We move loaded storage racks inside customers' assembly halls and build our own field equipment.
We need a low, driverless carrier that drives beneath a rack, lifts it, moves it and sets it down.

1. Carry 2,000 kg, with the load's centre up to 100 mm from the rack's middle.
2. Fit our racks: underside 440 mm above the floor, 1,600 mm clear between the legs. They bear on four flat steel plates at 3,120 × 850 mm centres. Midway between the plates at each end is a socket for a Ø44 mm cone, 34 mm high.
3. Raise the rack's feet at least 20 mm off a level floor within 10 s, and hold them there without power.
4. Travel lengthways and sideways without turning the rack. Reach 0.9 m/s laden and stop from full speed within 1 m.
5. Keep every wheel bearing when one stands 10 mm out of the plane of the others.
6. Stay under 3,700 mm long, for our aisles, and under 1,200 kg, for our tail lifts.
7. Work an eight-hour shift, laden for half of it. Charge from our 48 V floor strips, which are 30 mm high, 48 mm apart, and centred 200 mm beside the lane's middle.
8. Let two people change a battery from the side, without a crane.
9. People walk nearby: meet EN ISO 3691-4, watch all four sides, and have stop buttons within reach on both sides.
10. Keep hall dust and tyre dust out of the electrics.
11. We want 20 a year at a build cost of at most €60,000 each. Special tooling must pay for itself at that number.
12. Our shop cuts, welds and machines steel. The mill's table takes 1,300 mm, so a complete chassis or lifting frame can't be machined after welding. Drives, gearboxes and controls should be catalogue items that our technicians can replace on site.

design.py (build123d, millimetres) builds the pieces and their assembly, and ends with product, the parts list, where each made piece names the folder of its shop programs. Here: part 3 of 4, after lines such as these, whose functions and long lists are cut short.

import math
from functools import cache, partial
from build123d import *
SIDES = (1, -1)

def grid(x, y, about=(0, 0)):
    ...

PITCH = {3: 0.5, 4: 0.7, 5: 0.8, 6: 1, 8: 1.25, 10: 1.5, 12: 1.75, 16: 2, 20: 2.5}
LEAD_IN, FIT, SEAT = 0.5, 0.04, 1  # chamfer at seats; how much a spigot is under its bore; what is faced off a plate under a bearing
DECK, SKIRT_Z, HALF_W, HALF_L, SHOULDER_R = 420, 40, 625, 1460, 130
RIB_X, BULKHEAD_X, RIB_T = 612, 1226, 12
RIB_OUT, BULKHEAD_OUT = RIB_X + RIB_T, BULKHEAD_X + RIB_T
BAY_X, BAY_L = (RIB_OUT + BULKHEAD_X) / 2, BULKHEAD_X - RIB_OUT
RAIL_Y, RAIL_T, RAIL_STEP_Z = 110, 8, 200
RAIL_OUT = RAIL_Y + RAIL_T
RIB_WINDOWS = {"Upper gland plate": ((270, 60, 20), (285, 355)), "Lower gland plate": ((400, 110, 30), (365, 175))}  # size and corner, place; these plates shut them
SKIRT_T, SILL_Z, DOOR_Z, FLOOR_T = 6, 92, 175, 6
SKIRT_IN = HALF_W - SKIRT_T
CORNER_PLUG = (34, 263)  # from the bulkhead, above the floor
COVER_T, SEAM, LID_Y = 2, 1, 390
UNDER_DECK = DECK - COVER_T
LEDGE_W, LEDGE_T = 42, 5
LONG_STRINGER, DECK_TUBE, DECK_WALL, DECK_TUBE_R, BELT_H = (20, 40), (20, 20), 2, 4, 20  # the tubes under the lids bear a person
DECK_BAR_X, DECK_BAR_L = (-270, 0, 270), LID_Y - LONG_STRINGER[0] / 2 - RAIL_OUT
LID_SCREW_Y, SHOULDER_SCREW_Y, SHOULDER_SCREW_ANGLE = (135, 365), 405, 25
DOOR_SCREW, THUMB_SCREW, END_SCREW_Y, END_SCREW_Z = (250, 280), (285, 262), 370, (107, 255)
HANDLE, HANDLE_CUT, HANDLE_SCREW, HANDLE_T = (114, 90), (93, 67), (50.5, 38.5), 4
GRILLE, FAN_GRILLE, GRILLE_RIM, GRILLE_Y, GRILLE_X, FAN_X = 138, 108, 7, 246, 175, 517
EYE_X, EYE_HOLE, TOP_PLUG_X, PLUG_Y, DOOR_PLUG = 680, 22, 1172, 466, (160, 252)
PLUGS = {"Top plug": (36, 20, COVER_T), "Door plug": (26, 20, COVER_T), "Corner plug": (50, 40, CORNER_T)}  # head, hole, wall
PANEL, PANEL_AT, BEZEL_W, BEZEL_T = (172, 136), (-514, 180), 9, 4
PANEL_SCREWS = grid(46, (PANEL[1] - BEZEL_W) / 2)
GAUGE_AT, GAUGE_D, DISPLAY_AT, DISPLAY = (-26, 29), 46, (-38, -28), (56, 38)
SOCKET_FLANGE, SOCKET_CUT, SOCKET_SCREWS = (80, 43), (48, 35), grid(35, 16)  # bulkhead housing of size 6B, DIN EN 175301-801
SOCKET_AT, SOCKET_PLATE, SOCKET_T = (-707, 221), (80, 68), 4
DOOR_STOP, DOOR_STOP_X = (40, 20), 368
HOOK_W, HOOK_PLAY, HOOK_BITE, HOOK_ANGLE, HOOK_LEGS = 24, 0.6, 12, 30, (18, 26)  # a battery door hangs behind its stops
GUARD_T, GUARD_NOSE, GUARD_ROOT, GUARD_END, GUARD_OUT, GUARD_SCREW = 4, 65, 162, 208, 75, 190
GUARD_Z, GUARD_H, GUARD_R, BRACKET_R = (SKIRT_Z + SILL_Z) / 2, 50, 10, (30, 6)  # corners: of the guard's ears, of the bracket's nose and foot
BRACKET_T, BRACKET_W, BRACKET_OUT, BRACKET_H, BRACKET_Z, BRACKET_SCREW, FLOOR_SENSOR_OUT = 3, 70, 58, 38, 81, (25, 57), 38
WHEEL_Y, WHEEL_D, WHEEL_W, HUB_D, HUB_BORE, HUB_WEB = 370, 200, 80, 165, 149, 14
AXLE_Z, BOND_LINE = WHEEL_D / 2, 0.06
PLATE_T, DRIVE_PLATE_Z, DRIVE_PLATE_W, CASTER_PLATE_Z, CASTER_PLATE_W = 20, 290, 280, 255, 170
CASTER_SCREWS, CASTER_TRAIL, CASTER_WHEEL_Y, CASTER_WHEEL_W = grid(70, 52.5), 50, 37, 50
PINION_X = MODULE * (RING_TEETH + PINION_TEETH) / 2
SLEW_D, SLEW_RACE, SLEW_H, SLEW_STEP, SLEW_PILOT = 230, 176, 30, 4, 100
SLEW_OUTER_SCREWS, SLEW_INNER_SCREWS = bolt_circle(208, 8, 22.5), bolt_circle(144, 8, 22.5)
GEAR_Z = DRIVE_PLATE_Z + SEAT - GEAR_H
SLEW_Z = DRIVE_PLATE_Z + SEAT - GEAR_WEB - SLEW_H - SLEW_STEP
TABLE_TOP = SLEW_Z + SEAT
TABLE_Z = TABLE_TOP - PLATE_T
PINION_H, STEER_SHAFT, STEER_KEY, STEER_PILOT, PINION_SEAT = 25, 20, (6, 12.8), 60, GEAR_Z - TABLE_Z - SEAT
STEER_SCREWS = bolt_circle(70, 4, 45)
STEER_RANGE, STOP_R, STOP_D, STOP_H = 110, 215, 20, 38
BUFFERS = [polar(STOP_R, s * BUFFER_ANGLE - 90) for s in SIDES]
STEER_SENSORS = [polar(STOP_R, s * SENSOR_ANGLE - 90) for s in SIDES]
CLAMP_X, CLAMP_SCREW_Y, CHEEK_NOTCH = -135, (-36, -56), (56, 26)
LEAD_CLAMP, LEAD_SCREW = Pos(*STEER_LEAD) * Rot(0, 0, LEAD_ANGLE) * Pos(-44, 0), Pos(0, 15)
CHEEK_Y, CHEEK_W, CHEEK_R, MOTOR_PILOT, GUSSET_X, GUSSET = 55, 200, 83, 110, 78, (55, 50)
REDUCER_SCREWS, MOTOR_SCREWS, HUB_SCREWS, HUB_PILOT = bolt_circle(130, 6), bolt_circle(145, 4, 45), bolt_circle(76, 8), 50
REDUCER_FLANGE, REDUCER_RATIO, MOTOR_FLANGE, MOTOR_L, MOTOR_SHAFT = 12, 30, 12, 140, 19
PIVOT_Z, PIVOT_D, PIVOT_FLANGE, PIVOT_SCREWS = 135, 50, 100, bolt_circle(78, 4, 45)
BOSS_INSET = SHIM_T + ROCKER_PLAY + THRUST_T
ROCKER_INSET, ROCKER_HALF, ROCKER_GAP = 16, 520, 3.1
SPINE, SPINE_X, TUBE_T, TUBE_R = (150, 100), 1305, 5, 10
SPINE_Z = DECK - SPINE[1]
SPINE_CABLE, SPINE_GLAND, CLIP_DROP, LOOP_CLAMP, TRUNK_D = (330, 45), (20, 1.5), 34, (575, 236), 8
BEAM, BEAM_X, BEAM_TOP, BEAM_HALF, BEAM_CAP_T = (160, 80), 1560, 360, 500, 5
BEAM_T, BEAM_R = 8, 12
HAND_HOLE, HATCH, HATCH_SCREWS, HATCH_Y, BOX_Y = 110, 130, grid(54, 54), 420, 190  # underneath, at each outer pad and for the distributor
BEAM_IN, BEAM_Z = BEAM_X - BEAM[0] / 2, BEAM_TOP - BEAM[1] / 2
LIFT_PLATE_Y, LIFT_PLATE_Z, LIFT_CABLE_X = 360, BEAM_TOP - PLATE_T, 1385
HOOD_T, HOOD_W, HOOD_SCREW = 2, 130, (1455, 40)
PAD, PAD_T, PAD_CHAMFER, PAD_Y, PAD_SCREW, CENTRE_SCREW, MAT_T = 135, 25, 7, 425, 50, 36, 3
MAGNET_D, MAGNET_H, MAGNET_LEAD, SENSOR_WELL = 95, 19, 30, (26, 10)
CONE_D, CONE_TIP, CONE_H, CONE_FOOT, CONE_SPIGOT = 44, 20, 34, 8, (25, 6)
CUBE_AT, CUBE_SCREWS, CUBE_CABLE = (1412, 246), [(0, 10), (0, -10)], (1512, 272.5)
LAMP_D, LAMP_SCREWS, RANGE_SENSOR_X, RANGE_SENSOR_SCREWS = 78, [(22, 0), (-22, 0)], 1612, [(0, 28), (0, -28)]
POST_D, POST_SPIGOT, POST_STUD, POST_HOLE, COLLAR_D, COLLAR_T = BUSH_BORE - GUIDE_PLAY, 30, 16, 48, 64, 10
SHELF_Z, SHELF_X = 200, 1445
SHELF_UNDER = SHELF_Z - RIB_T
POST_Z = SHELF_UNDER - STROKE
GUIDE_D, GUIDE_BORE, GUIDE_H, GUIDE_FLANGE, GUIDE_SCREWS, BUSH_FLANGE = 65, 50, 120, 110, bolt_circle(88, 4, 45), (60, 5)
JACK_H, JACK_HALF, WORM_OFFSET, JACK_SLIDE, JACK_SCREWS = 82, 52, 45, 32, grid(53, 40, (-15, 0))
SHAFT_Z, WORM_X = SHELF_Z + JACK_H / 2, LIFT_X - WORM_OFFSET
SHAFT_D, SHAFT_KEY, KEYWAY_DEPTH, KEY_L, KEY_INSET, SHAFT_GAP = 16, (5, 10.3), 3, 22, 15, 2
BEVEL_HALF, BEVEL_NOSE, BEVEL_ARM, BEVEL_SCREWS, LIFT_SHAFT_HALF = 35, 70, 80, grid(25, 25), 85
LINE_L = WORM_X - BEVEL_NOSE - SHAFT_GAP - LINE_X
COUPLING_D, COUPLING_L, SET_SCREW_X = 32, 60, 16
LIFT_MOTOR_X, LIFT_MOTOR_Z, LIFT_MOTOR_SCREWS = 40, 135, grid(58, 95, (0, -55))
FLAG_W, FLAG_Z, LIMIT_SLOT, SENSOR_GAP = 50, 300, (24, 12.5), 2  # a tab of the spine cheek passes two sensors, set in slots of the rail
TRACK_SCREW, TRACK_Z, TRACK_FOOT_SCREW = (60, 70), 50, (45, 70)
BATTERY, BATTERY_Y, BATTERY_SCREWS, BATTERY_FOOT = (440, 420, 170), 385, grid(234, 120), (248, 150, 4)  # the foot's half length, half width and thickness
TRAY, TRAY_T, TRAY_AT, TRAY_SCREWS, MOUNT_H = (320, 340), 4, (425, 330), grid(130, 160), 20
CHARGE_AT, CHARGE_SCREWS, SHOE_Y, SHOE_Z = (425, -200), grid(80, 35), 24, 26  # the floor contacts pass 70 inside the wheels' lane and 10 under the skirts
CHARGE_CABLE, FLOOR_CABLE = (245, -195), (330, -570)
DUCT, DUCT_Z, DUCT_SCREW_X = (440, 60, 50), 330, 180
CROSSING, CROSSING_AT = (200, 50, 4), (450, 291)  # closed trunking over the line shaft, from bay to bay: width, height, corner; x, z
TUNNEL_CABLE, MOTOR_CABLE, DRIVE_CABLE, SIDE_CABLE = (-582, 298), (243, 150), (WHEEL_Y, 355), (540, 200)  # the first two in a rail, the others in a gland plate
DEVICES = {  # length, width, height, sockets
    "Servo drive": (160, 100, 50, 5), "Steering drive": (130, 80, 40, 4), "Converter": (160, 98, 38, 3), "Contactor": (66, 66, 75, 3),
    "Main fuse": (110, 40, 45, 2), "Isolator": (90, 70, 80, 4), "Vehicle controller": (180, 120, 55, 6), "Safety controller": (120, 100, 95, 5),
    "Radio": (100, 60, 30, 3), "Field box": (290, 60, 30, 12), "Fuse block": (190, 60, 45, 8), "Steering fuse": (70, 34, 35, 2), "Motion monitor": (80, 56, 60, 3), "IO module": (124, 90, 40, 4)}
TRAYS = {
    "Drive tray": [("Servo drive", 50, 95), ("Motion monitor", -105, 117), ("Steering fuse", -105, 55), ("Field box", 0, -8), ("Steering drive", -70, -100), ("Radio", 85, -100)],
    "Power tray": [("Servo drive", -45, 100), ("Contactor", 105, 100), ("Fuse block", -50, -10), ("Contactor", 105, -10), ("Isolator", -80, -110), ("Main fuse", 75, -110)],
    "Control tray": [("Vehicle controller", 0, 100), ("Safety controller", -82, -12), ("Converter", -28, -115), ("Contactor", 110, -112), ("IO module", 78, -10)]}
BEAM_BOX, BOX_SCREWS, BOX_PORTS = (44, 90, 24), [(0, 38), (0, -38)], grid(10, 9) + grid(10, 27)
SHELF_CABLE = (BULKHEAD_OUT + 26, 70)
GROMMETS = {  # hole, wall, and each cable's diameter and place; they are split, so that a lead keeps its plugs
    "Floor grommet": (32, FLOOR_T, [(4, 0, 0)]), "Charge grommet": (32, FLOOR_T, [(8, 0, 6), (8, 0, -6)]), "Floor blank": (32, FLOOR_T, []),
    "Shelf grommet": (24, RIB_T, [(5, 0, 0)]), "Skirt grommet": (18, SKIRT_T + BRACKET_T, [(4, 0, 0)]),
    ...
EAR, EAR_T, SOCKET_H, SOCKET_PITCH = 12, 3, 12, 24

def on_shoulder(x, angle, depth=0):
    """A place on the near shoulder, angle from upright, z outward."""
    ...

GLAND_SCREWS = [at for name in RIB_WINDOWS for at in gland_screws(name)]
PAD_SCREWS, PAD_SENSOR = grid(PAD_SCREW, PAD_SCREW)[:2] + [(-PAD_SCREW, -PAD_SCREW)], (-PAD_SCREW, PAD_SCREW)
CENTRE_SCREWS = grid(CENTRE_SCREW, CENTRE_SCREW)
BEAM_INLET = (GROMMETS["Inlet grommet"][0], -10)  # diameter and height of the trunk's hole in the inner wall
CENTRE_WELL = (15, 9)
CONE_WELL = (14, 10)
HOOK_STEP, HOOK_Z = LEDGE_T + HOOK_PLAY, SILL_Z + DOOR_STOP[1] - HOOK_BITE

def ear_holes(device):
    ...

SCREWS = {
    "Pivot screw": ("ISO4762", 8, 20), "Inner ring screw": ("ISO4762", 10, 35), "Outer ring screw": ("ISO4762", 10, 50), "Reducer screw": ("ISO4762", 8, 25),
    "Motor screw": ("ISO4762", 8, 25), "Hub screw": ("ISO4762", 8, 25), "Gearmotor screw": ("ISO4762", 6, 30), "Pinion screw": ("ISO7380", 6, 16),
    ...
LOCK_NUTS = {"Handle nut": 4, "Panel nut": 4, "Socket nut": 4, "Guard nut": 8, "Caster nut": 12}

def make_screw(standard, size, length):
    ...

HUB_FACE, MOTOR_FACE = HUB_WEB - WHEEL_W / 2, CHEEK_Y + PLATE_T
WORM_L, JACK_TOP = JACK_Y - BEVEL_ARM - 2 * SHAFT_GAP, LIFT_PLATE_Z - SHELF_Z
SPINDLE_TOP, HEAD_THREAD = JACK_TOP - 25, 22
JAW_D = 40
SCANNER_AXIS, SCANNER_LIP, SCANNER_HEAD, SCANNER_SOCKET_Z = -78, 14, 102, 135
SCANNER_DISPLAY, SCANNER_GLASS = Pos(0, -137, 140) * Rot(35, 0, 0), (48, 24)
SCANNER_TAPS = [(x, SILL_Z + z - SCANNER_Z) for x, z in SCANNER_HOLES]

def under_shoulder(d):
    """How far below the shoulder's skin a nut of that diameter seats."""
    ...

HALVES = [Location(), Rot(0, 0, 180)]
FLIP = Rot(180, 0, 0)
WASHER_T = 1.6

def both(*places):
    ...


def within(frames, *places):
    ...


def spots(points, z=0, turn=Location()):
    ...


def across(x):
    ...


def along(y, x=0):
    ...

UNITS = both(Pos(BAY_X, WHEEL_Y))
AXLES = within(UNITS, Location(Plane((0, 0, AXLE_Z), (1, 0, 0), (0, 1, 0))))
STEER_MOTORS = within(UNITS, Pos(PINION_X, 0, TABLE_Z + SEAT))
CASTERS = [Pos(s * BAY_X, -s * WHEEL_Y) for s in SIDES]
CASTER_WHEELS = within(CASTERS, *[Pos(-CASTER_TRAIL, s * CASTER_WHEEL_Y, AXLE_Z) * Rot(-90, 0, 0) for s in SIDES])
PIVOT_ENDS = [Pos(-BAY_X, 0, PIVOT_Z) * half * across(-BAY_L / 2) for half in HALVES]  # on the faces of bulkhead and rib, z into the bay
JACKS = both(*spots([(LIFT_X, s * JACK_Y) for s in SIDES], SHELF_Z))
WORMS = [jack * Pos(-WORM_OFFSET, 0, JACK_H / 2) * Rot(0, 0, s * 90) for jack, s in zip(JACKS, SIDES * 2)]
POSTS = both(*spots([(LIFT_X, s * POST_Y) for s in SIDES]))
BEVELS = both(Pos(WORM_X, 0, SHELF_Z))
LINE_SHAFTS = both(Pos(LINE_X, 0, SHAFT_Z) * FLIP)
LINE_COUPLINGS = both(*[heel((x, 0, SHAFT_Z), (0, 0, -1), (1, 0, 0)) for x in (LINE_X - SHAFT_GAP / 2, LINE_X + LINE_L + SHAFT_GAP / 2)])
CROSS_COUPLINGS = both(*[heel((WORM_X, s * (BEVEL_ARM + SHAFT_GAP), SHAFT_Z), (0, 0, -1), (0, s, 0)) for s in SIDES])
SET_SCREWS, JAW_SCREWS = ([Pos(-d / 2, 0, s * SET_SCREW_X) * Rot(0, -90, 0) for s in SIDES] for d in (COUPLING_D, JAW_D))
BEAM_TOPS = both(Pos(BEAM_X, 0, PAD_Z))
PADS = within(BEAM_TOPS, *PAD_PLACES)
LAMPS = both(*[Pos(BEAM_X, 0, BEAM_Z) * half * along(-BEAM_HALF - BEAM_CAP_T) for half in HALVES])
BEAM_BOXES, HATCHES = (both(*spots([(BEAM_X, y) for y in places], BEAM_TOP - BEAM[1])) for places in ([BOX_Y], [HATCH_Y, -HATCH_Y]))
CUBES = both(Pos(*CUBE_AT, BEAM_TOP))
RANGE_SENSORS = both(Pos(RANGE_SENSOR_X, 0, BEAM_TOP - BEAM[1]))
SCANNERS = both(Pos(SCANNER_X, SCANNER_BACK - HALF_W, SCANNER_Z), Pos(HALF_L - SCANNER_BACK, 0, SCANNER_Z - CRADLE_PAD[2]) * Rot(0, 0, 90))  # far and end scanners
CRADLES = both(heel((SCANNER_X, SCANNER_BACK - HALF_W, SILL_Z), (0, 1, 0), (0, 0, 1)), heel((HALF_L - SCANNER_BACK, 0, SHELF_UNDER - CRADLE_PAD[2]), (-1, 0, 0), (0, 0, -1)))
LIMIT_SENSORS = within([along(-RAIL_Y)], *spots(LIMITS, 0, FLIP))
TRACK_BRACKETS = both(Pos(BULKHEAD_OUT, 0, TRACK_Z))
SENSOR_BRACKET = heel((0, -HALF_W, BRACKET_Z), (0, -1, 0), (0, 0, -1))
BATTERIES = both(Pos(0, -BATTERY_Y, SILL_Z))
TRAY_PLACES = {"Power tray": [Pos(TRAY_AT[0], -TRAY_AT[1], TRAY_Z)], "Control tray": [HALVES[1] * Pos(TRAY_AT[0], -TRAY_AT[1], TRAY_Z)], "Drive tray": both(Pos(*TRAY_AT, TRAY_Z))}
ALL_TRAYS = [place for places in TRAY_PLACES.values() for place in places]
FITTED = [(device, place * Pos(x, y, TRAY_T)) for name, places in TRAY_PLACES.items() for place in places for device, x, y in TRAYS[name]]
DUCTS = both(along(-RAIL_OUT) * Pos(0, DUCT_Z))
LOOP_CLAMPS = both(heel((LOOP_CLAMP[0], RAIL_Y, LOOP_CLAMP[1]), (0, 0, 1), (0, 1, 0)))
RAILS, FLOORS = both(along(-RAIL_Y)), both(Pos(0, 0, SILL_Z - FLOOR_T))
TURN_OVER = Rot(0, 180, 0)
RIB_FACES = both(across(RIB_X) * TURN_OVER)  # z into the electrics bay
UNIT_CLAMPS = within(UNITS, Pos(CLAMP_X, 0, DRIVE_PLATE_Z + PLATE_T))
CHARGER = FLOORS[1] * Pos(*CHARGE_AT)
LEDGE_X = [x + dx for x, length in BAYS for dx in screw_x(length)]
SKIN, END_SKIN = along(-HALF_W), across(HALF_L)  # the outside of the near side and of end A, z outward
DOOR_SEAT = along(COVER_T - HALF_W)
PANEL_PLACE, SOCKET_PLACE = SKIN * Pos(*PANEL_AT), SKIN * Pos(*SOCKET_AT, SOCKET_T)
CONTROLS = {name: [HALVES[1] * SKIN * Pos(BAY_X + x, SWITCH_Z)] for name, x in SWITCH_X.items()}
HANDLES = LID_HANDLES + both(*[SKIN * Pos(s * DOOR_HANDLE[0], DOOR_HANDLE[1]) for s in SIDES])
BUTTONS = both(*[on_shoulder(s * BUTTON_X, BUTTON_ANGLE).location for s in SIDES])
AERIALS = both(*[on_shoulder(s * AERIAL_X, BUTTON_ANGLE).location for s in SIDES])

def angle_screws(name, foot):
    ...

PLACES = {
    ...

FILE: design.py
    "Deck bar": both(*spots([(x, -RAIL_OUT - DECK_BAR_L / 2) for x in DECK_BAR_X], UNDER_DECK - DECK_TUBE[1] / 2, Rot(0, 0, 90))),
    "Long belt bar": both(DOOR_SEAT * Pos(0, 0, -SKIRT_T)),
    "Short belt bar": both(*[DOOR_SEAT * Pos(s * BAY_X, 0, -LEDGE_T) for s in SIDES]),

    "Rocker beam": within(PIVOT_ENDS, Pos(0, -PIVOT_Z, ROCKER_INSET)),
    "Rocker boss": within(PIVOT_ENDS, Pos(0, 0, BOSS_INSET)),
    "Rocker bush": within(PIVOT_ENDS, Pos(0, 0, BOSS_INSET)),
    "Rocker drive plate": [UNITS[1] * Pos(0, 0, DRIVE_PLATE_Z)],
    "Rocker caster plate": [CASTERS[1] * Pos(0, 0, CASTER_PLATE_Z)],
    "Rocker shim": PIVOT_ENDS,
    "Pivot pin": within(PIVOT_ENDS, Pos(0, 0, -RIB_T)),
    "Pivot screw": within(PIVOT_ENDS, *spots(PIVOT_SCREWS, -2 * RIB_T, FLIP)),

    "Turntable": within(UNITS, Pos(0, 0, TABLE_Z)),
    "Carrier cheek": within(UNITS, along(MOTOR_FACE) * Pos(0, AXLE_Z)),
    "Carrier gusset": within(UNITS, *[across(x) * Pos(MOTOR_FACE, TABLE_Z) for x in (GUSSET_X, -GUSSET_X - RAIL_T)]),
    "Stop post": within(UNITS, Pos(0, -STOP_R, TABLE_TOP)),
    "Stop post screw": within(UNITS, Pos(0, -STOP_R, TABLE_Z) * FLIP),
    "Slewing inner": within(UNITS, Pos(0, 0, SLEW_Z)),
    "Slewing outer": within(UNITS, Pos(0, 0, SLEW_Z)),
    "Inner ring screw": within(UNITS, *spots(SLEW_INNER_SCREWS, SLEW_Z + SLEW_H - 11)),
    "Bore clamp": within(UNITS, Pos(0, 0, SLEW_Z + SLEW_H)),
    "Ring gear": within(UNITS, Pos(0, 0, GEAR_Z)),
    "Outer ring screw": within(UNITS, *spots(SLEW_OUTER_SCREWS, DRIVE_PLATE_Z + PLATE_T)),
    "Steering gearmotor": STEER_MOTORS,
    "Steering shaft": STEER_MOTORS,
    "Gearmotor screw": within(STEER_MOTORS, *spots(STEER_SCREWS, PLATE_T - SEAT)),
    "Pinion": within(UNITS, Pos(PINION_X, 0, GEAR_Z)),
    "Pinion washer": within(UNITS, Pos(PINION_X, 0, GEAR_Z + PINION_H)),
    "Pinion screw": within(UNITS, Pos(PINION_X, 0, GEAR_Z + PINION_H + 2)),
    "Buffer post": within(UNITS, *spots(BUFFERS, DRIVE_PLATE_Z, FLIP)),
    "Steering buffer": within(UNITS, *spots(BUFFERS, DRIVE_PLATE_Z, FLIP)),
    "Buffer screw": within(UNITS, *spots(BUFFERS, DRIVE_PLATE_Z + PLATE_T)),
    "Unit clamp": UNIT_CLAMPS,
    "Clamp screw": within(UNIT_CLAMPS, *spots([(0, y) for y in CLAMP_SCREW_Y], 8)),
    "Lead clamp": within(UNITS, Pos(0, 0, TABLE_Z) * LEAD_CLAMP),
    "Lead clamp screw": within(UNITS, Pos(0, 0, TABLE_TOP) * LEAD_CLAMP * LEAD_SCREW),
    "Cheek bush": within(UNITS, along(MOTOR_FACE) * Pos(0, TABLE_Z)),
    "Steering sensor": within(UNITS, *spots(STEER_SENSORS, TABLE_TOP + STOP_H + SENSOR_GAP, FLIP)),
    "Steering sensor nut": within(UNITS, *spots(STEER_SENSORS, DRIVE_PLATE_Z + PLATE_T)),
    "Hub reducer": AXLES,
    "Reducer output": AXLES,
    "Reducer input": AXLES,
    "Reducer screw": within(AXLES, *spots(REDUCER_SCREWS, CHEEK_Y - REDUCER_FLANGE, FLIP)),
    "Traction motor": AXLES,
    "Traction shaft": AXLES,
    "Motor screw": within(AXLES, *spots(MOTOR_SCREWS, MOTOR_FACE + MOTOR_FLANGE)),
    "Wheel hub": within(AXLES, Pos(0, 0, -WHEEL_W / 2)),
    "Tyre": AXLES,
    "Hub screw": within(AXLES, *spots(HUB_SCREWS, -WHEEL_W / 2, FLIP)),
    "Caster top": CASTERS,
    "Caster fork": CASTERS,
    "Caster wheel": CASTER_WHEELS,
    "Caster tread": CASTER_WHEELS,
    "Caster screw": within(CASTERS, *spots(CASTER_SCREWS, CASTER_PLATE_Z + PLATE_T)),
    "Caster nut": within(CASTERS, *spots(CASTER_SCREWS, CASTER_PLATE_Z - 12, FLIP)),

    "Lift gearmotor": [Location()],
    "Lift motor shaft": [Pos(0, 0, SHAFT_Z)],
    "Lift motor screw": [across(-LIFT_MOTOR_X - RIB_T) * Pos(y, SHAFT_Z + z) * FLIP for y, z in LIFT_MOTOR_SCREWS],
    "Line shaft": LINE_SHAFTS,
    "Shaft key": within(LINE_SHAFTS, *[Pos(x, 0, SHAFT_D / 2 - KEYWAY_DEPTH) for x in (KEY_INSET, LINE_L - KEY_INSET)]),
    "Shaft tube": both(Pos(0, 0, SHAFT_Z)),
    "Tube grommet": both(across(RIB_X) * Pos(0, SHAFT_Z), across(BULKHEAD_X) * Pos(0, SHAFT_Z)),
    "Coupling": LINE_COUPLINGS,
    "Jaw coupling": CROSS_COUPLINGS,
    "Line set screw": within(LINE_COUPLINGS, *SET_SCREWS),
    "Cross set screw": within(CROSS_COUPLINGS, *JAW_SCREWS),
    "Bevel box": [BEVELS[0], BEVELS[1] * Pos(0, 0, JACK_H) * FLIP],  # end B's lies on its back, which reverses its output, so that both ends rise together
    "Bevel input": within(BEVELS, Pos(0, 0, JACK_H / 2)),
    "Bevel output": within(BEVELS, Pos(0, 0, JACK_H / 2) * Rot(0, 0, 90)),
    "Bevel screw": within(BEVELS, *spots(BEVEL_SCREWS, -RIB_T, FLIP)),
    "Shaft guard": BEVELS,
    "Shaft guard screw": within(BEVELS, *spots(BEVEL_SCREWS[2:], JACK_H + COVER_T)),
    "Jack housing": JACKS,
    "Jack worm": WORMS,
    "Worm cap": WORMS,
    "Jack nut": JACKS,
    "Jack spindle": JACKS,
    "Jack head": JACKS,
    "Spindle cover": within(JACKS, Pos(0, 0, JACK_H)),
    "Jack screw": within(JACKS, *spots(JACK_SCREWS, -RIB_T, FLIP)),
    "Guide housing": within(POSTS, Pos(0, 0, SHELF_Z)),
    "Guide bush": within(POSTS, Pos(0, 0, SHELF_Z + GUIDE_H) * FLIP),
    "Guide buffer": within(POSTS, Pos(0, 0, SHELF_Z + GUIDE_H + BUSH_FLANGE[1])),
    "Guide washer": within(POSTS, *spots(GUIDE_SCREWS, SHELF_UNDER, FLIP)),
    "Guide screw": within(POSTS, *spots(GUIDE_SCREWS, SHELF_UNDER - WASHER_T, FLIP)),

    "Spine": [Pos(0, 0, SPINE_Z + SPINE[1] / 2)],
    "Lift plate": both(Pos(0, 0, LIFT_PLATE_Z)),
    "Cross beam": both(Pos(BEAM_X, 0, BEAM_Z)),
    "Spine cheek": both(along(-SPINE[0] / 2), along(SPINE[0] / 2 + RIB_T)),
    "Beam cap": within(LAMPS, Pos(0, 0, -BEAM_CAP_T)),
    "Beam box": BEAM_BOXES,
    "Box hatch": within(BEAM_BOXES, FLIP),
    "Box screw": within(BEAM_BOXES, *spots(BOX_SCREWS, -COVER_T, FLIP)),
    "Beam hatch": within(HATCHES, FLIP),
    "Hatch screw": within(BEAM_BOXES + HATCHES, *spots(HATCH_SCREWS, -COVER_T, FLIP)),
    "Spine gland": both(Pos(*SPINE_CABLE, SPINE_Z) * FLIP),
    "Plate grommet": both(Pos(LIFT_CABLE_X, 0, LIFT_PLATE_Z)),
    "Inlet grommet": both(Pos(BEAM_IN + BEAM_T, 0, BEAM_Z + BEAM_INLET[1]) * Rot(0, -90, 0)),
    "Beam grommet": both(Pos(*CUBE_CABLE, BEAM_TOP - BEAM_T)),
    "Cable hood": HALVES,
    "Hood screw": both(*spots([(HOOD_SCREW[0], s * HOOD_SCREW[1]) for s in SIDES], BEAM_TOP + HOOD_T)),
    "Guide post": within(POSTS, Pos(0, 0, POST_Z)),
    "Post cap": within(POSTS, Pos(0, 0, BEAM_TOP)),
    "Stop collar": within(POSTS, Pos(0, 0, POST_Z - COLLAR_T)),
    "Collar screw": within(POSTS, Pos(0, 0, POST_Z - COLLAR_T) * FLIP),
    "Jack head washer": within(JACKS, Pos(0, 0, BEAM_TOP - SHELF_Z)),
    "Jack head bolt": within(JACKS, Pos(0, 0, BEAM_TOP - SHELF_Z + 3)),
    "Pad mat": within(BEAM_TOPS, *[half * Pos(0, PAD_Y, -MAT_T) for half in HALVES]),
    "Magnet pad": PADS,
    "Magnet": within(PADS, Pos(0, 0, PAD_T - MAGNET_H)),
    "Magnet coil": within(PADS, Pos(0, 0, PAD_T - MAGNET_H)),
    "Magnet screw": within(PADS, FLIP),
    "Load sensor": within(PADS, Pos(*PAD_SENSOR, PAD_T - 2)),
    "Load sensor nut": within(PADS, Pos(*PAD_SENSOR, PAD_T - SENSOR_WELL[1])),
    "Pad screw": within(PADS, *spots(PAD_SCREWS, PAD_T)),
    "Centre mat": within(BEAM_TOPS, Pos(0, 0, -MAT_T)),
    "Centre pad": BEAM_TOPS,
    "Centre pad screw": within(BEAM_TOPS, *spots(CENTRE_SCREWS, PAD_T - CENTRE_WELL[1])),
    "Locating cone": within(BEAM_TOPS, Pos(0, 0, PAD_T)),
    "Cone screw": within(BEAM_TOPS, Pos(0, 0, PAD_T + CONE_H - CONE_WELL[1])),
    "Lamp base": LAMPS,
    "Lamp screw": within(LAMPS, *spots(LAMP_SCREWS, 4)),
    "Lamp lens": LAMPS,
    "Cube sensor": CUBES,
    "Cube plug": CUBES,
    "Cube screw": within(CUBES, *spots(CUBE_SCREWS, -PLATE_T, FLIP)),
    "Range sensor": RANGE_SENSORS,
    "Range sensor screw": within(RANGE_SENSORS, *spots(RANGE_SENSOR_SCREWS, -24, FLIP)),

    "Battery": BATTERIES,
    "Battery washer": within(BATTERIES, *spots(BATTERY_SCREWS, BATTERY_FOOT[2])),
    "Battery screw": within(BATTERIES, *spots(BATTERY_SCREWS, BATTERY_FOOT[2] + WASHER_T)),
    "Tray mount": within(ALL_TRAYS, *spots(TRAY_SCREWS, -MOUNT_H)),
    **TRAY_PLACES,
    "Tray screw": within(ALL_TRAYS, *spots(TRAY_SCREWS, TRAY_T)),
    **{name: [place for device, place in FITTED if device == name] for name in DEVICES},
    "Device screw": [place * Pos(x, y, EAR_T) for device, place in FITTED for x, y in ear_holes(device)],
    "Duct": DUCTS,
    "Duct screw": within(DUCTS, *spots([(s * DUCT_SCREW_X, 0) for s in SIDES], 2)),
    "Crossing": both(Pos(CROSSING_AT[0], 0, CROSSING_AT[1])),
    **dict.fromkeys(RIB_WINDOWS, within(RIB_FACES, Location(), Pos(0, 0, COVER_T) * TURN_OVER)),
    "Gland screw": within(RIB_FACES, *spots([(s * y, z) for s in SIDES for y, z in GLAND_SCREWS], COVER_T)),
    "Drive grommet": within(RIB_FACES, Pos(-DRIVE_CABLE[0], DRIVE_CABLE[1])),
    "Limit grommet": [RIB_FACES[0] * Pos(*DRIVE_CABLE)],
    "Gland blank": [RIB_FACES[1] * Pos(*DRIVE_CABLE)],
    **{name: within([face], *spots([(s * SIDE_CABLE[0], SIDE_CABLE[1]) for s in SIDES])) for name, face in zip(("Button grommet", "Side grommet"), RIB_FACES)},
    "Tunnel grommet": within(RAILS[::-1], Pos(*TUNNEL_CABLE)),
    "Motor grommet": [RAILS[0] * Pos(*MOTOR_CABLE)],
    "Rail blank": [RAILS[1] * Pos(*MOTOR_CABLE)],
    "Floor grommet": [FLOORS[0] * Pos(*FLOOR_CABLE)],
    "Charge grommet": [FLOORS[1] * Pos(*CHARGE_CABLE)],
    "Floor blank": [FLOORS[0] * Pos(*CHARGE_CABLE), FLOORS[1] * Pos(*FLOOR_CABLE)],
    "Shelf grommet": both(Pos(*SHELF_CABLE, SHELF_UNDER)),
    "Skirt grommet": [along(-SKIRT_IN) * Pos(0, BRACKET_SCREW[1])],
    "Charge block": [CHARGER],
    "Charge shoe": [CHARGER * Pos(0, s * SHOE_Y) for s in SIDES],
    "Charge screw": within([CHARGER], *spots(CHARGE_SCREWS, -8, FLIP)),
    "Scanner cradle": CRADLES,
    "Scanner": SCANNERS,
    "Scanner window": within(SCANNERS, Pos(0, SCANNER_AXIS)),
    "Scanner display": within(SCANNERS, SCANNER_DISPLAY),
    "Scanner screw": within(CRADLES, *angle_screws("Scanner cradle", False)),
    "Cradle screw": within(CRADLES, *angle_screws("Scanner cradle", True)),
    "Loop clamp": LOOP_CLAMPS,
    "Loop screw": within(LOOP_CLAMPS, Pos(0, 0, RAIL_T)),
    "Limit sensor": within(LIMIT_SENSORS, Pos(0, 0, RAIL_Y - SPINE[0] / 2 - RIB_T - SENSOR_GAP)),
    "Limit sensor nut": within(LIMIT_SENSORS, Location(), Pos(0, 0, -RAIL_T) * FLIP),
    "Track bracket": TRACK_BRACKETS,
    "Track bracket screw": within(TRACK_BRACKETS, *angle_screws("Track bracket", False)),
    "Track sensor": within(TRACK_BRACKETS, Pos(TRACK_FOOT_SCREW[0], 0)),
    "Track sensor screw": within(TRACK_BRACKETS, *angle_screws("Track bracket", True)),
    "Sensor bracket": [SENSOR_BRACKET],
    "Bracket screw": within([SENSOR_BRACKET], *angle_screws("Sensor bracket", False)),
    "Floor sensor": [Pos(0, -HALF_W - FLOOR_SENSOR_OUT, BRACKET_Z)],
    "Floor sensor nut": [Pos(0, -HALF_W - FLOOR_SENSOR_OUT, BRACKET_Z - BRACKET_T) * FLIP],
    "Sensor guard": [Pos(0, -HALF_W, GUARD_Z)],
    "Guard screw": [SKIN * Pos(s * GUARD_SCREW, GUARD_Z, GUARD_T) for s in SIDES],
    "Guard nut": [SKIN * Pos(s * GUARD_SCREW, GUARD_Z, -SKIRT_T) * FLIP for s in SIDES],

    "Long lid": both(Pos(0, 0, UNDER_DECK)),
    "Short lid": both(*[Pos(s * BAY_X, 0, UNDER_DECK) for s in SIDES]),
    "Long shoulder": HALVES,
    "Right shoulder": both(Pos(BAY_X, 0)),
    "Left shoulder": both(Pos(-BAY_X, 0)),
    "Near battery door": [DOOR_SEAT],
    "Far battery door": [HALVES[1] * DOOR_SEAT],
    "Door hook": both(*[DOOR_SEAT * Pos(s * DOOR_STOP_X, HOOK_Z) for s in SIDES]),
    "Wheel door": [DOOR_SEAT * Pos(BAY_X, 0), HALVES[1] * DOOR_SEAT * Pos(-BAY_X, 0)],
    "Switch door": [HALVES[1] * DOOR_SEAT * Pos(BAY_X, 0)],
    "Socket door": [DOOR_SEAT * Pos(-BAY_X, 0)],

    "End panel": both(across(HALF_L - COVER_T)),
    "Cover screw": both(*spots([(x, -y) for x in LEDGE_X for y in (*LID_SCREW_Y, SHOULDER_SCREW_Y)], DECK), *[on_shoulder(x, SHOULDER_SCREW_ANGLE).location for x in LEDGE_X],
                        *[SKIN * Pos(x, DOOR_SCREW[1]) for s in SIDES for x in (BAY_X + s * DOOR_SCREW[0], s * DOOR_SCREW[0] - BAY_X)],
                        *[END_SKIN * Pos(s * END_SCREW_Y, z) for s in SIDES for z in END_SCREW_Z]),
    "Thumb screw": both(*[SKIN * Pos(s * THUMB_SCREW[0], THUMB_SCREW[1]) for s in SIDES]),
    "Handle": HANDLES,
    "Handle screw": within(HANDLES, *spots(grid(*HANDLE_SCREW), HANDLE_T)),
    "Handle nut": within(HANDLES, *spots(grid(*HANDLE_SCREW), -COVER_T, FLIP)),
    "Grille": both(*spots([(s * GRILLE_X, -GRILLE_Y) for s in SIDES], DECK)),
    "Filter fan": both(*spots([(s * FAN_X, -GRILLE_Y) for s in SIDES], DECK)),
    "Eye plug": both(*spots([(s * EYE_X, -PLUG_Y) for s in SIDES], DECK)),
    "Top plug": both(*spots([(s * TOP_PLUG_X, -PLUG_Y) for s in SIDES], DECK)),
    "Door plug": both(*[SKIN * Pos(x, DOOR_PLUG[1]) for s in SIDES for x in (BAY_X + s * DOOR_PLUG[0], s * DOOR_PLUG[0] - BAY_X)]),
    "Corner plug": both(*[SKIN * Pos(s * (BULKHEAD_OUT + CORNER_PLUG[0]), CORNER_PLUG[1]) for s in SIDES]),
    "Stop legend": BUTTONS,
    "Stop button": BUTTONS,
    "Contact block": within(BUTTONS, Pos(0, 0, -under_shoulder(30))),
    "Aerial": AERIALS,
    "Aerial nut": within(AERIALS, Pos(0, 0, -under_shoulder(24)) * FLIP),
    "Service panel": [PANEL_PLACE],
    "Panel bezel": [PANEL_PLACE * Pos(0, 0, COVER_T)],
    "Panel screw": within([PANEL_PLACE], *spots(PANEL_SCREWS, COVER_T + BEZEL_T)),
    "Panel nut": within([PANEL_PLACE], *spots(PANEL_SCREWS, -COVER_T, FLIP)),
    "Battery gauge": [PANEL_PLACE * Pos(*GAUGE_AT, COVER_T)],
    "Display": [PANEL_PLACE * Pos(*DISPLAY_AT, COVER_T)],
    **CONTROLS,
    "Switch block": within(CONTROLS["Key switch"] + CONTROLS["Reset button"], Pos(0, 0, -COVER_T)),
    "Sounder back": within(CONTROLS["Sounder"], Pos(0, 0, -COVER_T)),
    "Socket plate": [SOCKET_PLACE * Pos(0, 0, -SOCKET_T)],
    "Socket": [SOCKET_PLACE],
    "Socket lid": [SOCKET_PLACE],
    "Socket screw": within([SOCKET_PLACE], *spots(SOCKET_SCREWS, SOCKET_T)),
    "Socket nut": within([SOCKET_PLACE], *spots(SOCKET_SCREWS, -SOCKET_T - COVER_T, FLIP)),
}
ROOM = {}  # each copy's extent, from which the lists of joins are made


def placed(name, shape=None):
    shape = shape or make_screw(*SCREWS[name])
    box = shape.bounding_box()
    for k, place in enumerate(PLACES[name], 1):
        corners = [tuple((place * Pos(x, y, z)).position) for x in (box.min.X, box.max.X) for y in (box.min.Y, box.max.Y) for z in (box.min.Z, box.max.Z)]
        ROOM[f"{name}-{k}"] = [(min(v), max(v)) for v in zip(*corners)]
    return [place * shape for place in PLACES[name]]


def copies(*names, part=(0, 1)):
    """The names of these pieces' copies; part = (k, n) takes the k-th of n equal shares. A name with a number stands for itself."""
    found = []
    for name in names:
        count = len(PLACES.get(name, ()))
        found += [f"{name}-{i + 1}" for i in range(count * part[0] // part[1], count * (part[0] + 1) // part[1])] if count else [name]
    return found


def place_of(copy):
    name, _, number = copy.rpartition("-")
    return PLACES[name][int(number) - 1]


def meet(a, b):
    overlap = [min(p[1], q[1]) - max(p[0], q[0]) for p, q in zip(ROOM[a], ROOM[b])]
    return min(overlap) > -0.5 and sorted(overlap)[1] > 1


def joined(how, name, *others):
    return [[a, b, how] for a in copies(name) for b in copies(*others) if meet(a, b)]


def riding(host, *names):
    return [copy for copy in copies(*names) if meet(copy, host)]


def way(place, local=(0, 0, 1)):
    return [round(v, 4) + 0.0 for v in (place * Pos(*local)).position - place.position]


def put(names, local=(0, 0, 1), travel=60):
    """Steps that bring copies in along one of their own axes; those that come the same way share a step."""
    steps = {}
    for copy in names:
        steps.setdefault(tuple(way(place_of(copy), local)), []).append(copy)
    return [{"put": together, "from": list(direction), "travel": travel} for direction, together in steps.items()]


def fit(*names, part=(0, 1), local=(0, 0, 1), travel=60):
    return [step for name in names for step in put(copies(name, part=part), local, travel)]


def unit(*names, part=(0, 1), local=(0, 0, 1), travel=120):
    """One step for the parts of a bought unit."""
    parts = copies(*names, part=part)
    return [{"put": parts, "from": way(place_of(parts[0]), local), "travel": travel}]


def group(name, steps, *path):
    """Steps built aside, and the moves that bring the group in, from its place outward."""
    return [{"group": name, "steps": steps}, {"put": ["@" + name], "path": [list(move) for move in path]}]


def thread(d, start, end, male=False, pitch=None, on=Plane.XY, points=((0, 0),)):
    return [{"male": male, "d": d, "pitch": pitch or PITCH[d], "from": list(on.from_local_coords((x, y, start))), "to": list(on.from_local_coords((x, y, end)))} for x, y in points]


def bought(name, finish, grams, *threads, **more):
    return {"bought": name, "finish": finish, "grams": grams, **({"threads": sum(threads, [])} if threads else {}), **more}


IVORY, BLACK, GREY = "#d8d5c4 paint", "#161616 plastic", "#4a4f55 paint"
MADE = {  # material, finish: pieces
    ("structural steel S355", IVORY): [
        "Rib", "Rail", "Bulkhead", "Motor plate", "Fixed drive plate", "Fixed caster plate", "Jack shelf", "Shelf gusset", "Upper gusset", "Cradle pad", "Corner wall", "Lifting lug",
        "Spine", "Lift plate", "Cross beam", "Spine cheek", "Long lid", "Short lid"],
    ("mild steel S235", IVORY): [
        "Bay floor", "Battery guide", "Battery stop", "Near skirt", "Far skirt", "End skirt", "End ledge", "Cover ledge", "Long stringer", "Short stringer", "Deck bar",
        "Long belt bar", "Short belt bar", "Door stop", "Beam cap"],
    ("steel DC01", IVORY): [
        "Left corner wrap", "Right corner wrap", "Corner cap", "Cable hood", "Beam hatch", "Box hatch", "Long shoulder", "Right shoulder", "Left shoulder",
        "Near battery door", "Far battery door", "Door hook", "Wheel door", "Socket door", "Switch door", "End panel"],
    ("structural steel S355", GREY): ["Rocker beam", "Rocker boss", "Rocker drive plate", "Rocker caster plate", "Turntable", "Carrier cheek", "Carrier gusset"],
    ("alloy steel 42CrMo4", "blackened steel"): ["Pivot pin", "Ring gear", "Pinion", "Locating cone"],
    ("steel C45", "blackened steel"): ["Wheel hub", "Stop post", "Coupling", "Guide housing", "Post cap"],
    ("steel C45", "steel"): ["Line shaft"],
    ("steel C45", "chrome"): ["Guide post"],
    ("mild steel S235", "zinc steel"): ["Stop collar", "Scanner cradle", *TRAYS],
    ("mild steel S235", "#181818 paint"): ["Sensor guard", "Sensor bracket", "Shaft guard"],
    ("aluminium 6061-T6", "#1c1c20 paint"): ["Magnet pad", "Centre pad"],
    ("aluminium 5052-H32", "aluminium"): ["Track bracket", *RIB_WINDOWS],
    ("aluminium 6063-T6", "aluminium"): ["Shaft tube"],
    ("aluminium 5052-H32", "#a9aaa2 paint"): ["Service panel"],
    ("acetal (POM)", BLACK): ["Panel bezel", "Socket plate"],
    ("phenolic laminate", "#6e2a36 plastic"): ["Pad mat", "Centre mat"]}

SLEWING = "sealed four-point ball slewing bearing 230 x 90 x 34"
REDUCER = "planetary hub reducer 30:1, 200 Nm, 1200 kg radial, briefly 1800 kg"
TRACTION = "brushless servo motor 48 V 1 kW 3000 rpm with 3 Nm spring brake, latching hand release and safety encoder"
STEERING = "servo gearmotor 48 V 400 W, planetary 40:1, multi-turn absolute safety encoder"
CASTER = "twin-wheel swivel castor 200 mm, polyurethane, 1500 kg, briefly 1800 kg"
LIFT_MOTOR = "servo gearmotor 48 V 1.5 kW with brake and absolute encoder, parallel-shaft 5:1"
BEVEL = "bevel gearbox 1:1, three shafts 16 mm"
JACK = "screw jack 25 kN, one input shaft, worm gearbox 6:1 with keyed lead screw Tr30x6 in a bronze nut, floating swivel head"
MAGNET, SCANNER = "holding electromagnet 95 mm 24 V 12 W", "safety laser scanner 190 degrees 24 V 19 W"
CUBE, CHARGE, SOCKET = "inductive sensor 40 x 40 mm 24 V", "charging contact collector 48 V 60 A, sprung", "heavy-duty connector size 6B with lid"
PROXIMITY = bought("inductive sensor M12 24 V", "#2a2a2a plastic", 25, thread(12, 0, -40, True, 1))
BOUGHT = {
    "Rocker bush": bought("self-lubricating flanged bronze bush 50 x 60 x 42 with graphite plugs", "bronze", 340, material="phosphor bronze"),
    "Rocker shim": bought("pack of hardened shim washers 50 x 76 x 3", "steel", 60),
    "Guide bush": bought("self-lubricating flanged bronze bush 40 x 50 x 35 with graphite plugs", "bronze", 250, material="phosphor bronze"),
    "Guide buffer": bought("polyurethane buffer ring 60 x 42 x 15 with wiper lip", "#b5651d plastic", 26, material="TPU"),
    "Slewing inner": bought(SLEWING, "steel", 3900),
    "Slewing outer": bought(SLEWING, "steel", 3700, thread(10, SLEW_H + SLEW_STEP, SLEW_STEP, points=SLEW_OUTER_SCREWS)),
    "Steering gearmotor": bought(STEERING, "#202226 paint", 3400, thread(6, 0, -14, points=STEER_SCREWS)),
    "Steering shaft": bought(STEERING, "steel", 280, thread(6, PINION_SEAT + PINION_H - 0.5, PINION_SEAT + PINION_H - 18)),
    "Pinion washer": bought("shaft end washer 32 x 6.6 x 2", "zinc steel", 12),
    "Steering buffer": bought("polyurethane sleeve 26 x 19.4 x 34", "#b5651d plastic", 9, material="TPU"),
    "Unit clamp": bought("split cable clamp for three cables", BLACK, 75, material="PA6"),
    "Bore clamp": bought("split rubber lead-through for a 90 mm bore and three cables", "black rubber", 110, material="rubber EPDM"),
    "Lead clamp": bought("split cable clamp 10 mm with M5 insert beside the cable", BLACK, 14, thread(5, 0, -14, points=[tuple(LEAD_SCREW.position)[:2]])),
    "Cheek bush": bought("split rubber lead-through 56 x 26 for two cables", "black rubber", 30, material="rubber EPDM"),
    "Jaw coupling": bought("flexible jaw coupling size 19, 17 Nm, keyed bores 16", "aluminium", 160, thread(6, -JAW_D / 2, -SHAFT_D / 2, on=Plane.YZ, points=[(0, s * SET_SCREW_X) for s in SIDES])),
    "Battery washer": bought("large washer ISO 7093 6.4 x 18 x 1.6", "zinc steel", 3),
    "Guide washer": {"bought": "ISO7089 M8"}, **{name: {"bought": f"ISO10511 M{size}", "finish": "zinc steel"} for name, size in LOCK_NUTS.items()},
    "Eye plug": bought("screw plug M20 x 30 with 50 mm flange", BLACK, 22, thread(20, 0, -30, True), material="PA6"),
    "Steering sensor": PROXIMITY, "Load sensor": PROXIMITY, "Limit sensor": PROXIMITY,
    **{f"{sensor} nut": {"bought": "ISO4035 M12x1"} for sensor in ("Steering sensor", "Load sensor", "Limit sensor")},
    "Jack head washer": {"bought": "ISO7089 M16", "finish": "zinc steel"},
    "Hub reducer": bought(REDUCER, "#30343a paint", 4200),
    "Reducer output": bought(REDUCER, "steel", 1700, thread(8, HUB_FACE, HUB_FACE + 14, points=HUB_SCREWS)),
    "Reducer input": bought(REDUCER, "steel", 280),
    "Traction motor": bought(TRACTION, "#202226 paint", 6800),
    "Traction shaft": bought(TRACTION, "steel", 220),
    "Tyre": bought("polyurethane tread 200 x 80, bonded to the hub, 1200 kg, briefly 1800 kg", "#9c5a28 plastic", 1000),
    "Caster top": bought(CASTER, "zinc steel", 3600),
    "Caster fork": bought(CASTER, "zinc steel", 4700),
    "Caster wheel": bought(CASTER, "#70757a paint", 2700),
    "Caster tread": bought(CASTER, "#9c5a28 plastic", 600),
    "Lift gearmotor": bought(LIFT_MOTOR, "#33373c paint", 17000, thread(10, -LIFT_MOTOR_X, 22 - LIFT_MOTOR_X, on=Plane.YZ, points=[(y, SHAFT_Z + z) for y, z in LIFT_MOTOR_SCREWS])),
    "Lift motor shaft": bought(LIFT_MOTOR, "steel", 280),
    "Shaft key": bought("parallel key DIN 6885 A 5 x 5 x 22", "steel", 4),
    "Bevel box": bought(BEVEL, "#33373c paint", 1700, thread(8, 0, 16, points=BEVEL_SCREWS), thread(8, JACK_H, JACK_H - 16, points=BEVEL_SCREWS)),
    "Bevel input": bought(BEVEL, "steel", 100),
    "Bevel output": bought(BEVEL, "steel", 260),
    "Jack housing": bought(JACK, "#33373c paint", 3800, thread(10, 0, 22, points=JACK_SCREWS)),
    "Jack worm": bought(JACK, "steel", 400),
    "Worm cap": bought(JACK, "#33373c paint", 35),
    "Jack nut": bought(JACK, "bronze", 620),
    "Jack spindle": bought(JACK, "steel", 1180),
    "Jack head": bought(JACK, "steel", 580, thread(16, JACK_TOP, JACK_TOP - HEAD_THREAD)),
    "Spindle cover": bought("telescopic spiral spring cover 62 x 84, 50 to 150 long", "blackened steel", 220),
    "Loop clamp": bought("split cable clamp 8 mm with M5 insert", BLACK, 20, thread(5, 0, -10)),
    "Spine gland": bought("cable gland M20 x 1.5 for 6 to 12 mm", BLACK, 10, thread(SPINE_GLAND[0], 0, -8, True, SPINE_GLAND[1]), material="PA6"),
    "Magnet": bought(MAGNET, "zinc steel", 560, thread(6, 0, 13)),
    "Magnet coil": bought(MAGNET, "#c4302b plastic", 220),
    "Lamp base": bought("LED flashing lamp 24 V 3 W, 80 mm", "#e2dfd2 plastic", 60, thread(72, 16, 24, True, 1.5)),
    "Lamp lens": bought("amber screw-on lens 84 mm", "#e8690f plastic", 35, thread(72, 16, 24, False, 1.5), material="PC"),
    "Cube sensor": bought(CUBE, "#17a57c plastic", 100, thread(5, 0, 13, points=CUBE_SCREWS)),
    "Cube plug": bought(CUBE, BLACK, 30),
    "Range sensor": bought("photoelectric distance sensor 24 V", "#f0661e plastic", 110),
    "Battery": bought("LiFePO4 battery pack 48 V 100 Ah with 80 A fuse, protection circuit and thermistors", "#23272e paint", 46000),
    "Tray mount": bought("rubber mount 25 x 20 M6 male-female", "#1a1a1a paint", 28, thread(6, 0, -8, True), thread(6, MOUNT_H, MOUNT_H - 10)),
    "Servo drive": bought("servo drive 48 V 40 A, 100 A peak, CANopen, safe torque off, safe encoder output, brake output", "#35393f paint", 1100),
    "Steering drive": bought("servo drive 48 V 12 A, 30 A peak, CANopen, safe torque off, safe encoder output", "#35393f paint", 550),
    "Motion monitor": bought("safe speed, direction and position monitor 24 V 3 W, two axes, PL d", "#f2c200 plastic", 220),
    "Steering fuse": bought("fuse 16 A 80 V in a covered holder", BLACK, 50),
    "Converter": bought("DC/DC converter 48 V to 24 V 300 W, fused, with remote on/off", "aluminium", 600),
    "Contactor": bought("DC contactor 200 A, 24 V coil, with mirror contact and precharge resistor", BLACK, 480),
    "Main fuse": bought("fuse 80 A 80 V in a covered holder", BLACK, 160),
    "Fuse block": bought("covered fuse block 80 V with minus bar, fuses 3 x 40 A, 50 A and 10 A", BLACK, 520),
    "Isolator": bought("two-pole battery isolator switch 250 A", "#b02020 plastic", 380),
    "Vehicle controller": bought("vehicle controller 24 V 20 W, CAN and Ethernet, with gyro", "#55595f paint", 1500),
    "Safety controller": bought("two-channel safety controller 24 V 6 W, PL e", "#f2c200 plastic", 600),
    "Radio": bought("industrial WLAN client 24 V 5 W", "#55595f paint", 260),
    "Field box": bought("safe field I/O box 24 V, 12 ports, with Ethernet switch", "#f2c200 plastic", 520),
    "Beam box": bought("passive distributor 24 V, 8 ports M8", BLACK, 110, thread(5, 0, 12, points=BOX_SCREWS)),
    "IO module": bought("CANopen input and output module 24 V, 8 inputs, 8 outputs 2 A", "#55595f paint", 400),
    "Duct": bought("slotted cable duct 60 x 50", "#8b8f94 plastic", 200, material="PVC"),
    "Crossing": bought("closed cable trunking 200 x 50", "#8b8f94 plastic", 340, material="PVC"),
    "Charge block": bought(CHARGE, BLACK, 800),
    "Charge shoe": bought(CHARGE, "copper", 180),
    "Scanner": bought(SCANNER, "#f5c400 paint", 2900, thread(6, 0, 11, on=Plane.XZ, points=SCANNER_TAPS)),
    "Scanner window": bought(SCANNER, "#0c0c0c plastic", 400),
    "Scanner display": bought(SCANNER, "#8f93a0 plastic", 10),
    "Track sensor": bought("magnetic track sensor 24 V, CANopen", BLACK, 250, thread(5, 0, -12, points=[(0, s * TRACK_FOOT_SCREW[1]) for s in SIDES])),
    "Floor sensor": bought("photoelectric floor-mark sensor M18 24 V", "chrome", 70, thread(18, 0, -42, True, 1)),
    "Floor sensor nut": bought("sensor nut M18 x 1", "chrome", 7, thread(18, 0, 4, False, 1)),
    "Thumb screw": bought("knurled thumb screw M6 x 10", "chrome", 22, thread(6, 0, -10, True)),
    "Handle": bought("folding tray handle 114 x 90", BLACK, 95, material="PA6"),
    "Grille": bought("snap-in filter grille 138 x 138", "#d9cdb2 plastic", 85, material="ABS"),
    "Filter fan": bought("snap-in filter fan 108 x 108, 24 V 2 W", "#d9cdb2 plastic", 160, material="ABS"),
    **{name: bought(f"snap-in blanking plug for a {hole} mm hole", BLACK, hole // 5, material="PA6") for name, (_, hole, _) in PLUGS.items()},
    **{name: bought(f"{'split' if cables else 'blind'} rubber grommet for a {hole} mm hole, {wall} mm wall", "black rubber", round(hole * hole * (wall + 4) / 1200), material="rubber EPDM")
       for name, (hole, wall, cables) in GROMMETS.items()},
    "Stop legend": bought("emergency stop legend plate 60 mm", "#c9a227 plastic", 4),
    "Stop button": bought("emergency stop mushroom button 40 mm", "#e0382c plastic", 45, thread(22, 0, -16, True, 1.5)),
    "Contact block": bought("contact block 2 NC 24 V with ring nut", BLACK, 40, thread(22, 0, -15, False, 1.5)),
    **{name: bought(text, finish, 30, thread(22, 0, -16, True, 1.5)) for name, text, finish in (
        ("Key switch", "key switch 22 mm, off and on", "chrome"), ("Reset button", "push button 22 mm", "#2456b3 plastic"), ("Sounder", "panel sounder 24 V 95 dB", BLACK))},
    "Switch block": bought("contact block 2 NO 24 V with ring nut", BLACK, 40, thread(22, 0, -15, False, 1.5)),
    "Sounder back": bought("panel sounder 24 V 95 dB", BLACK, 40, thread(22, 0, -15, False, 1.5)),
    "Aerial": bought("stub aerial 2.4 and 5 GHz", BLACK, 35, thread(16, 0, -16, True, 1.5)),
    "Aerial nut": bought("ring nut M16 x 1.5", "zinc steel", 10, thread(16, 0, 6, False, 1.5)),
    "Battery gauge": bought("battery gauge 24 V, CAN, 46 mm snap-in", BLACK, 60, material="ABS"),
    "Display": bought("status display 24 V, snap-in", "#2b2b2e plastic", 60, material="ABS"),
    "Socket": bought(SOCKET, "zinc steel", 170),
    "Socket lid": bought(SOCKET, "chrome", 110),
    **{name: {"bought": f"{standard} M{size}x{length}", "finish": "blackened steel" if name in ("Centre pad screw", "Cone screw") else "zinc steel"}
       for name, (standard, size, length) in SCREWS.items()}}
UP, DOWN, OUTWARD = (0, 0, 1), (0, 0, -1), (0, -1, 0)
ENDS = list(enumerate("AB"))


def drive_unit_steps(k):
    half = dict(part=(k, 2))
    carrier = [*fit("Turntable", **half), *fit("Carrier cheek", "Carrier gusset", **half, local=OUTWARD), *fit("Cheek bush", **half, travel=30),
               *fit("Lead clamp", **half, local=DOWN), *fit("Lead clamp screw", **half)]
    wheel = [*fit("Wheel hub", **half), *fit("Tyre", **half, local=DOWN, travel=90)]
    return [*carrier, *fit("Stop post", "Stop post screw", **half),
            *unit("Hub reducer", "Reducer output", "Reducer input", **half, local=DOWN), *fit("Reducer screw", **half),
            *unit("Traction motor", "Traction shaft", **half), *fit("Motor screw", **half),
            *group(f"wheel {k + 1}", wheel, (0, (2 * k - 1) * 100, 0)), *fit("Hub screw", **half),
            *unit("Steering gearmotor", "Steering shaft", **half, local=DOWN), *fit("Gearmotor screw", "Pinion", "Pinion washer", "Pinion screw", **half),
            *unit("Slewing inner", "Slewing outer", **half), *fit("Inner ring screw", "Bore clamp", "Ring gear", **half)]


def lift_drive_steps(k):
    s, half = 1 - 2 * k, dict(part=(k, 2))
    inner, outer = (f"Coupling-{2 * k + i}" for i in (1, 2))
    *inner_screws, last_screw, bench_screw = copies("Line set screw", **half)
    shaft = [*fit("Line shaft", "Shaft key", **half), *put([outer]), *put([bench_screw])]
    jacks = [*unit("Bevel box", "Bevel input", "Bevel output", **half)]
    for i, side in enumerate(SIDES):
        share = dict(part=(2 * k + i, 4))
        jacks += [*fit("Jaw coupling", **share), *unit("Jack housing", "Jack worm", "Worm cap", "Jack nut", "Jack spindle", "Jack head", **share, local=(0, side, 0), travel=60),
                  *fit("Cross set screw", "Spindle cover", **share)]
    return [*put([inner]), *group(f"line shaft {k + 1}", shaft, (s * 1400, 0, 0)), *put(inner_screws), *fit("Shaft tube", **half, local=(1, 0, 0), travel=1400),
            *group(f"jacks {k + 1}", jacks, (s * JACK_SLIDE, 0, 0), (0, 0, 340)), *fit("Jack screw", "Bevel screw", **half), *put([last_screw]),
            *fit("Shaft guard", "Shaft guard screw", **half, travel=160)]


def dressed(cover, *fittings, more=()):
    """A cover takes its fittings on the bench, then goes on."""
    steps = [{"put": [cover]}]
    for name in fittings:
        if name in ("Handle screw", "Handle nut"):
            steps += put([screw for handle in riding(cover, "Handle") for screw in riding(handle, name)], travel=20)
        else:
            steps += put(riding(cover, name), DOWN if name in ("Door hook", "Contact block", "Switch block", "Sounder back") else UP)
    moves = [(0, 0, HOOK_BITE + 2)] * ("battery" in cover) + [[150 * v for v in way(place_of(cover))]]
    return group(cover.lower(), [*steps, *more], *moves)


def tray_steps(copy):
    on_it = riding(copy, *DEVICES)
    steps = [{"put": [copy]}, *put(on_it), *put(riding(copy, "Device screw"))]
    return group(copy.lower(), steps, (0, 0, 10), (0, math.copysign(520, place_of(copy).position.Y), 0))


def order():
    # Screws in tapped metal get a medium thread-locking compound. Each weldment is painted before anything else goes on.
    # The guide screws are tightened from below, once the posts have set the housings; each housing is pushed inward against its post, the way that the load moves it.
    chassis = [{"put": ["Rib-1"]}, *fit("Rail", local=(0, 1, 0), travel=400), *fit("Rib-2", local=OUTWARD, travel=400), *fit("Bulkhead"), *fit("Motor plate", local=(0, 1, 0), travel=360),
               *fit("Bay floor", local=OUTWARD, travel=520), *fit("Near skirt", "Far skirt"), *fit("Fixed drive plate", "Fixed caster plate", travel=200),
               *fit("Jack shelf", "Lifting lug", local=(1, 0, 0), travel=100), *put(copies("Shelf gusset")[:4], (1, 0, 0), 240), *fit("Shelf gusset-5"), *fit("Shelf gusset-6", local=DOWN),
               *fit("Corner wall", local=(1, 0, 0), travel=240), *fit("Upper gusset", local=(1, 0, 0)), *fit("Cradle pad", local=DOWN),
               *fit("End skirt", "End ledge", "Door stop", "Battery stop"), {"put": copies("Battery guide"), "from": list(UP), "travel": 60},
               *fit("Left corner wrap", "Right corner wrap", local=(1, 1, 0), travel=240), *fit("Corner cap"), *fit("Cover ledge", "Long stringer", "Short stringer", "Deck bar", "Long belt bar", "Short belt bar")]
    rocker = [{"put": ["Rocker drive plate-1"]}, *fit("Rocker beam", local=DOWN), *fit("Rocker caster plate"), *fit("Rocker boss", "Rocker bush", local=DOWN)]
    steps = [*chassis, *group("rocker", rocker, (0, 0, -330)), *fit("Rocker shim", local=OUTWARD, travel=140), *fit("Pivot pin", local=DOWN, travel=70), *fit("Pivot screw")]
    for k, end in ENDS:
        steps += [*group(f"drive unit {end}", drive_unit_steps(k), (0, 0, -320)), *unit("Caster top", "Caster fork", "Caster wheel", "Caster tread", part=(k, 2), local=DOWN, travel=280)]
    for name, drop in zip(RIB_WINDOWS, (180, 0)):  # in through the battery doors' openings
        for plate in copies(name):
            x, y = (math.copysign(1, low) for low, _ in ROOM[plate][:2])
            steps.append({"put": [plate], "path": [[-20 * x, 0, 0], [-10 * x, 0, -drop], [-60 * x, 0, 0], [0, 520 * y, 0]]})
    steps += fit("Gland screw", travel=80)
    steps += fit("Drive grommet", "Limit grommet", "Gland blank", "Button grommet", "Side grommet", "Tunnel grommet", "Motor grommet", "Rail blank",
                 "Floor grommet", "Charge grommet", "Floor blank", "Shelf grommet", "Tube grommet", travel=30)
    steps += [*fit("Outer ring screw", travel=180), *[{"put": [nut], "path": [[0, math.copysign(40, place_of(nut).position.Y - place.position.Y), 0], [0, 0, -260]]} for place, nut in zip([c for c in CASTERS for _ in CASTER_SCREWS], copies("Caster nut"))],
              *fit("Caster screw"),
              *[step for k in range(4) for step in group(f"buffer {k + 1}", fit("Buffer post", "Steering buffer", part=(k, 4)), (0, 0, -300))],
              *fit("Buffer screw", "Steering sensor", "Steering sensor nut"), *[{"put": [f"Unit clamp-{k + 1}"], "path": [[0, 0, 20], [0, (2 * k - 1) * 60, 0], [0, 0, 150]]} for k, _ in ENDS],
              *fit("Clamp screw", travel=150), *fit("Loop clamp", local=DOWN), *[{"put": [f"Loop screw-{k + 1}"], "path": [[0, (1 - 2 * k) * 60, 0], [(2 * k - 1) * 90, 0, 0], [0, 0, 250]]} for k, _ in ENDS],
              *fit("Limit sensor", local=DOWN), *fit("Limit sensor nut", travel=30),
              {"put": copies("Lift gearmotor", "Lift motor shaft"), "path": [[50, 0, 0], [0, 0, 380]]}, *fit("Lift motor screw"), *lift_drive_steps(0), *lift_drive_steps(1),
              *[{"put": [crossing], "path": [[0, 2 * RAIL_OUT + 14, 0], [0, 0, 200]]} for crossing in copies("Crossing")]]
    for k in range(4):
        guide = [*fit("Guide housing", part=(k, 4)), *fit("Guide bush", part=(k, 4), local=DOWN), *fit("Guide buffer", part=(k, 4))]
        steps += group(f"guide {k + 1}", guide, (0, 0, 240))
    frame = [{"put": ["Spine-1"]}, *fit("Lift plate", "Cross beam", local=(1, 0, 0)), *fit("Spine cheek", local=(0, 1, 0), travel=110), *fit("Beam cap"),
             *fit("Guide post", local=DOWN), *fit("Post cap"), *fit("Spine gland", "Plate grommet", "Inlet grommet", "Beam grommet", travel=30), *fit("Cable hood", "Hood screw"),
             *unit("Cube sensor", "Cube plug", part=(0, 2)), *unit("Cube sensor", "Cube plug", part=(1, 2)), *fit("Cube screw"), *fit("Range sensor", local=DOWN), *fit("Range sensor screw")]
    steps += [*fit("Guide washer", "Guide screw"), *unit("Charge block", "Charge shoe", local=DOWN), *fit("Charge screw", "Duct", "Duct screw"), *fit("Tray mount", travel=350)]
    steps += [step for copy in copies(*TRAYS) for step in tray_steps(copy)] + fit("Tray screw", travel=330)
    for k, end in ENDS:
        half = dict(part=(k, 2))
        steps += group(f"track sensor {end}", fit("Track sensor", "Track bracket", "Track sensor screw", **half), (0, 0, -100))
        steps += [{"put": copies("Track bracket screw", **half), "path": [[(1 - 2 * k) * 90, 0, 0], [0, 0, -100]]}]
    for k in range(4):
        scanner = [*unit("Scanner", "Scanner window", "Scanner display", part=(k, 4)), *fit("Scanner cradle", part=(k, 4), local=(1, 0, 0)), *fit("Scanner screw", part=(k, 4))]
        steps += group(f"scanner {k + 1}", scanner, [200 * v for v in way(SCANNERS[k], OUTWARD)])
    steps += [*fit("Cradle screw"), *group("lift frame", frame, (0, 0, 330)), *fit("Jack head washer", "Jack head bolt"), *fit("Stop collar", local=DOWN), *fit("Collar screw"), *fit("Pad mat", "Centre mat")]
    for k in range(4):
        share = dict(part=(k, 4))
        steps += group(f"pad {k + 1}", [*fit("Magnet pad", **share), *unit("Magnet", "Magnet coil", **share), *fit("Magnet screw", "Load sensor", "Load sensor nut", **share)], (0, 0, 80))
    for k, end in ENDS:  # an end panel comes off again with the lift raised
        steps += [{"put": [f"End panel-{k + 1}"], "path": [[(1 - 2 * k) * 110, 0, 0], [0, 0, -300]]}]
        steps += group(f"distributor {end}", fit("Beam box", "Box hatch", "Box screw", part=(k, 2)), (0, 0, -80))
    steps += [*fit("Pad screw", "Centre pad", "Centre pad screw", "Locating cone", "Cone screw", "Lamp base", "Lamp screw", "Lamp lens", "Beam hatch", "Hatch screw"),
              *fit("Battery", local=OUTWARD, travel=480), *fit("Battery washer", "Battery screw"), *fit("Sensor bracket", local=(1, 0, 0)),
              *fit("Bracket screw", "Skirt grommet", "Floor sensor", "Floor sensor nut"), *fit("Sensor guard"), *fit("Guard screw", "Guard nut")]
    for copy in copies("Long lid", "Short lid", "Near battery door", "Far battery door"):
        panel = fit("Service panel", "Panel bezel", "Panel screw", "Panel nut", "Battery gauge", "Display") if copy == "Near battery door-1" else []
        steps += dressed(copy, "Door hook", "Handle", "Handle screw", "Handle nut", "Grille", "Filter fan", more=panel)
    for copy in copies("Long shoulder", "Right shoulder", "Left shoulder"):
        steps += dressed(copy, "Top plug", "Stop legend", "Stop button", "Contact block", "Aerial", "Aerial nut")
    steps += dressed("Socket door-1", "Socket plate", more=[*unit("Socket", "Socket lid"), *fit("Socket screw", "Socket nut")])
    steps += dressed("Switch door-1", *CONTROLS, "Switch block", "Sounder back")
    return [*steps, *fit("Wheel door", "Cover screw", "Thumb screw", "Eye plug", "Door plug", "Corner plug")]
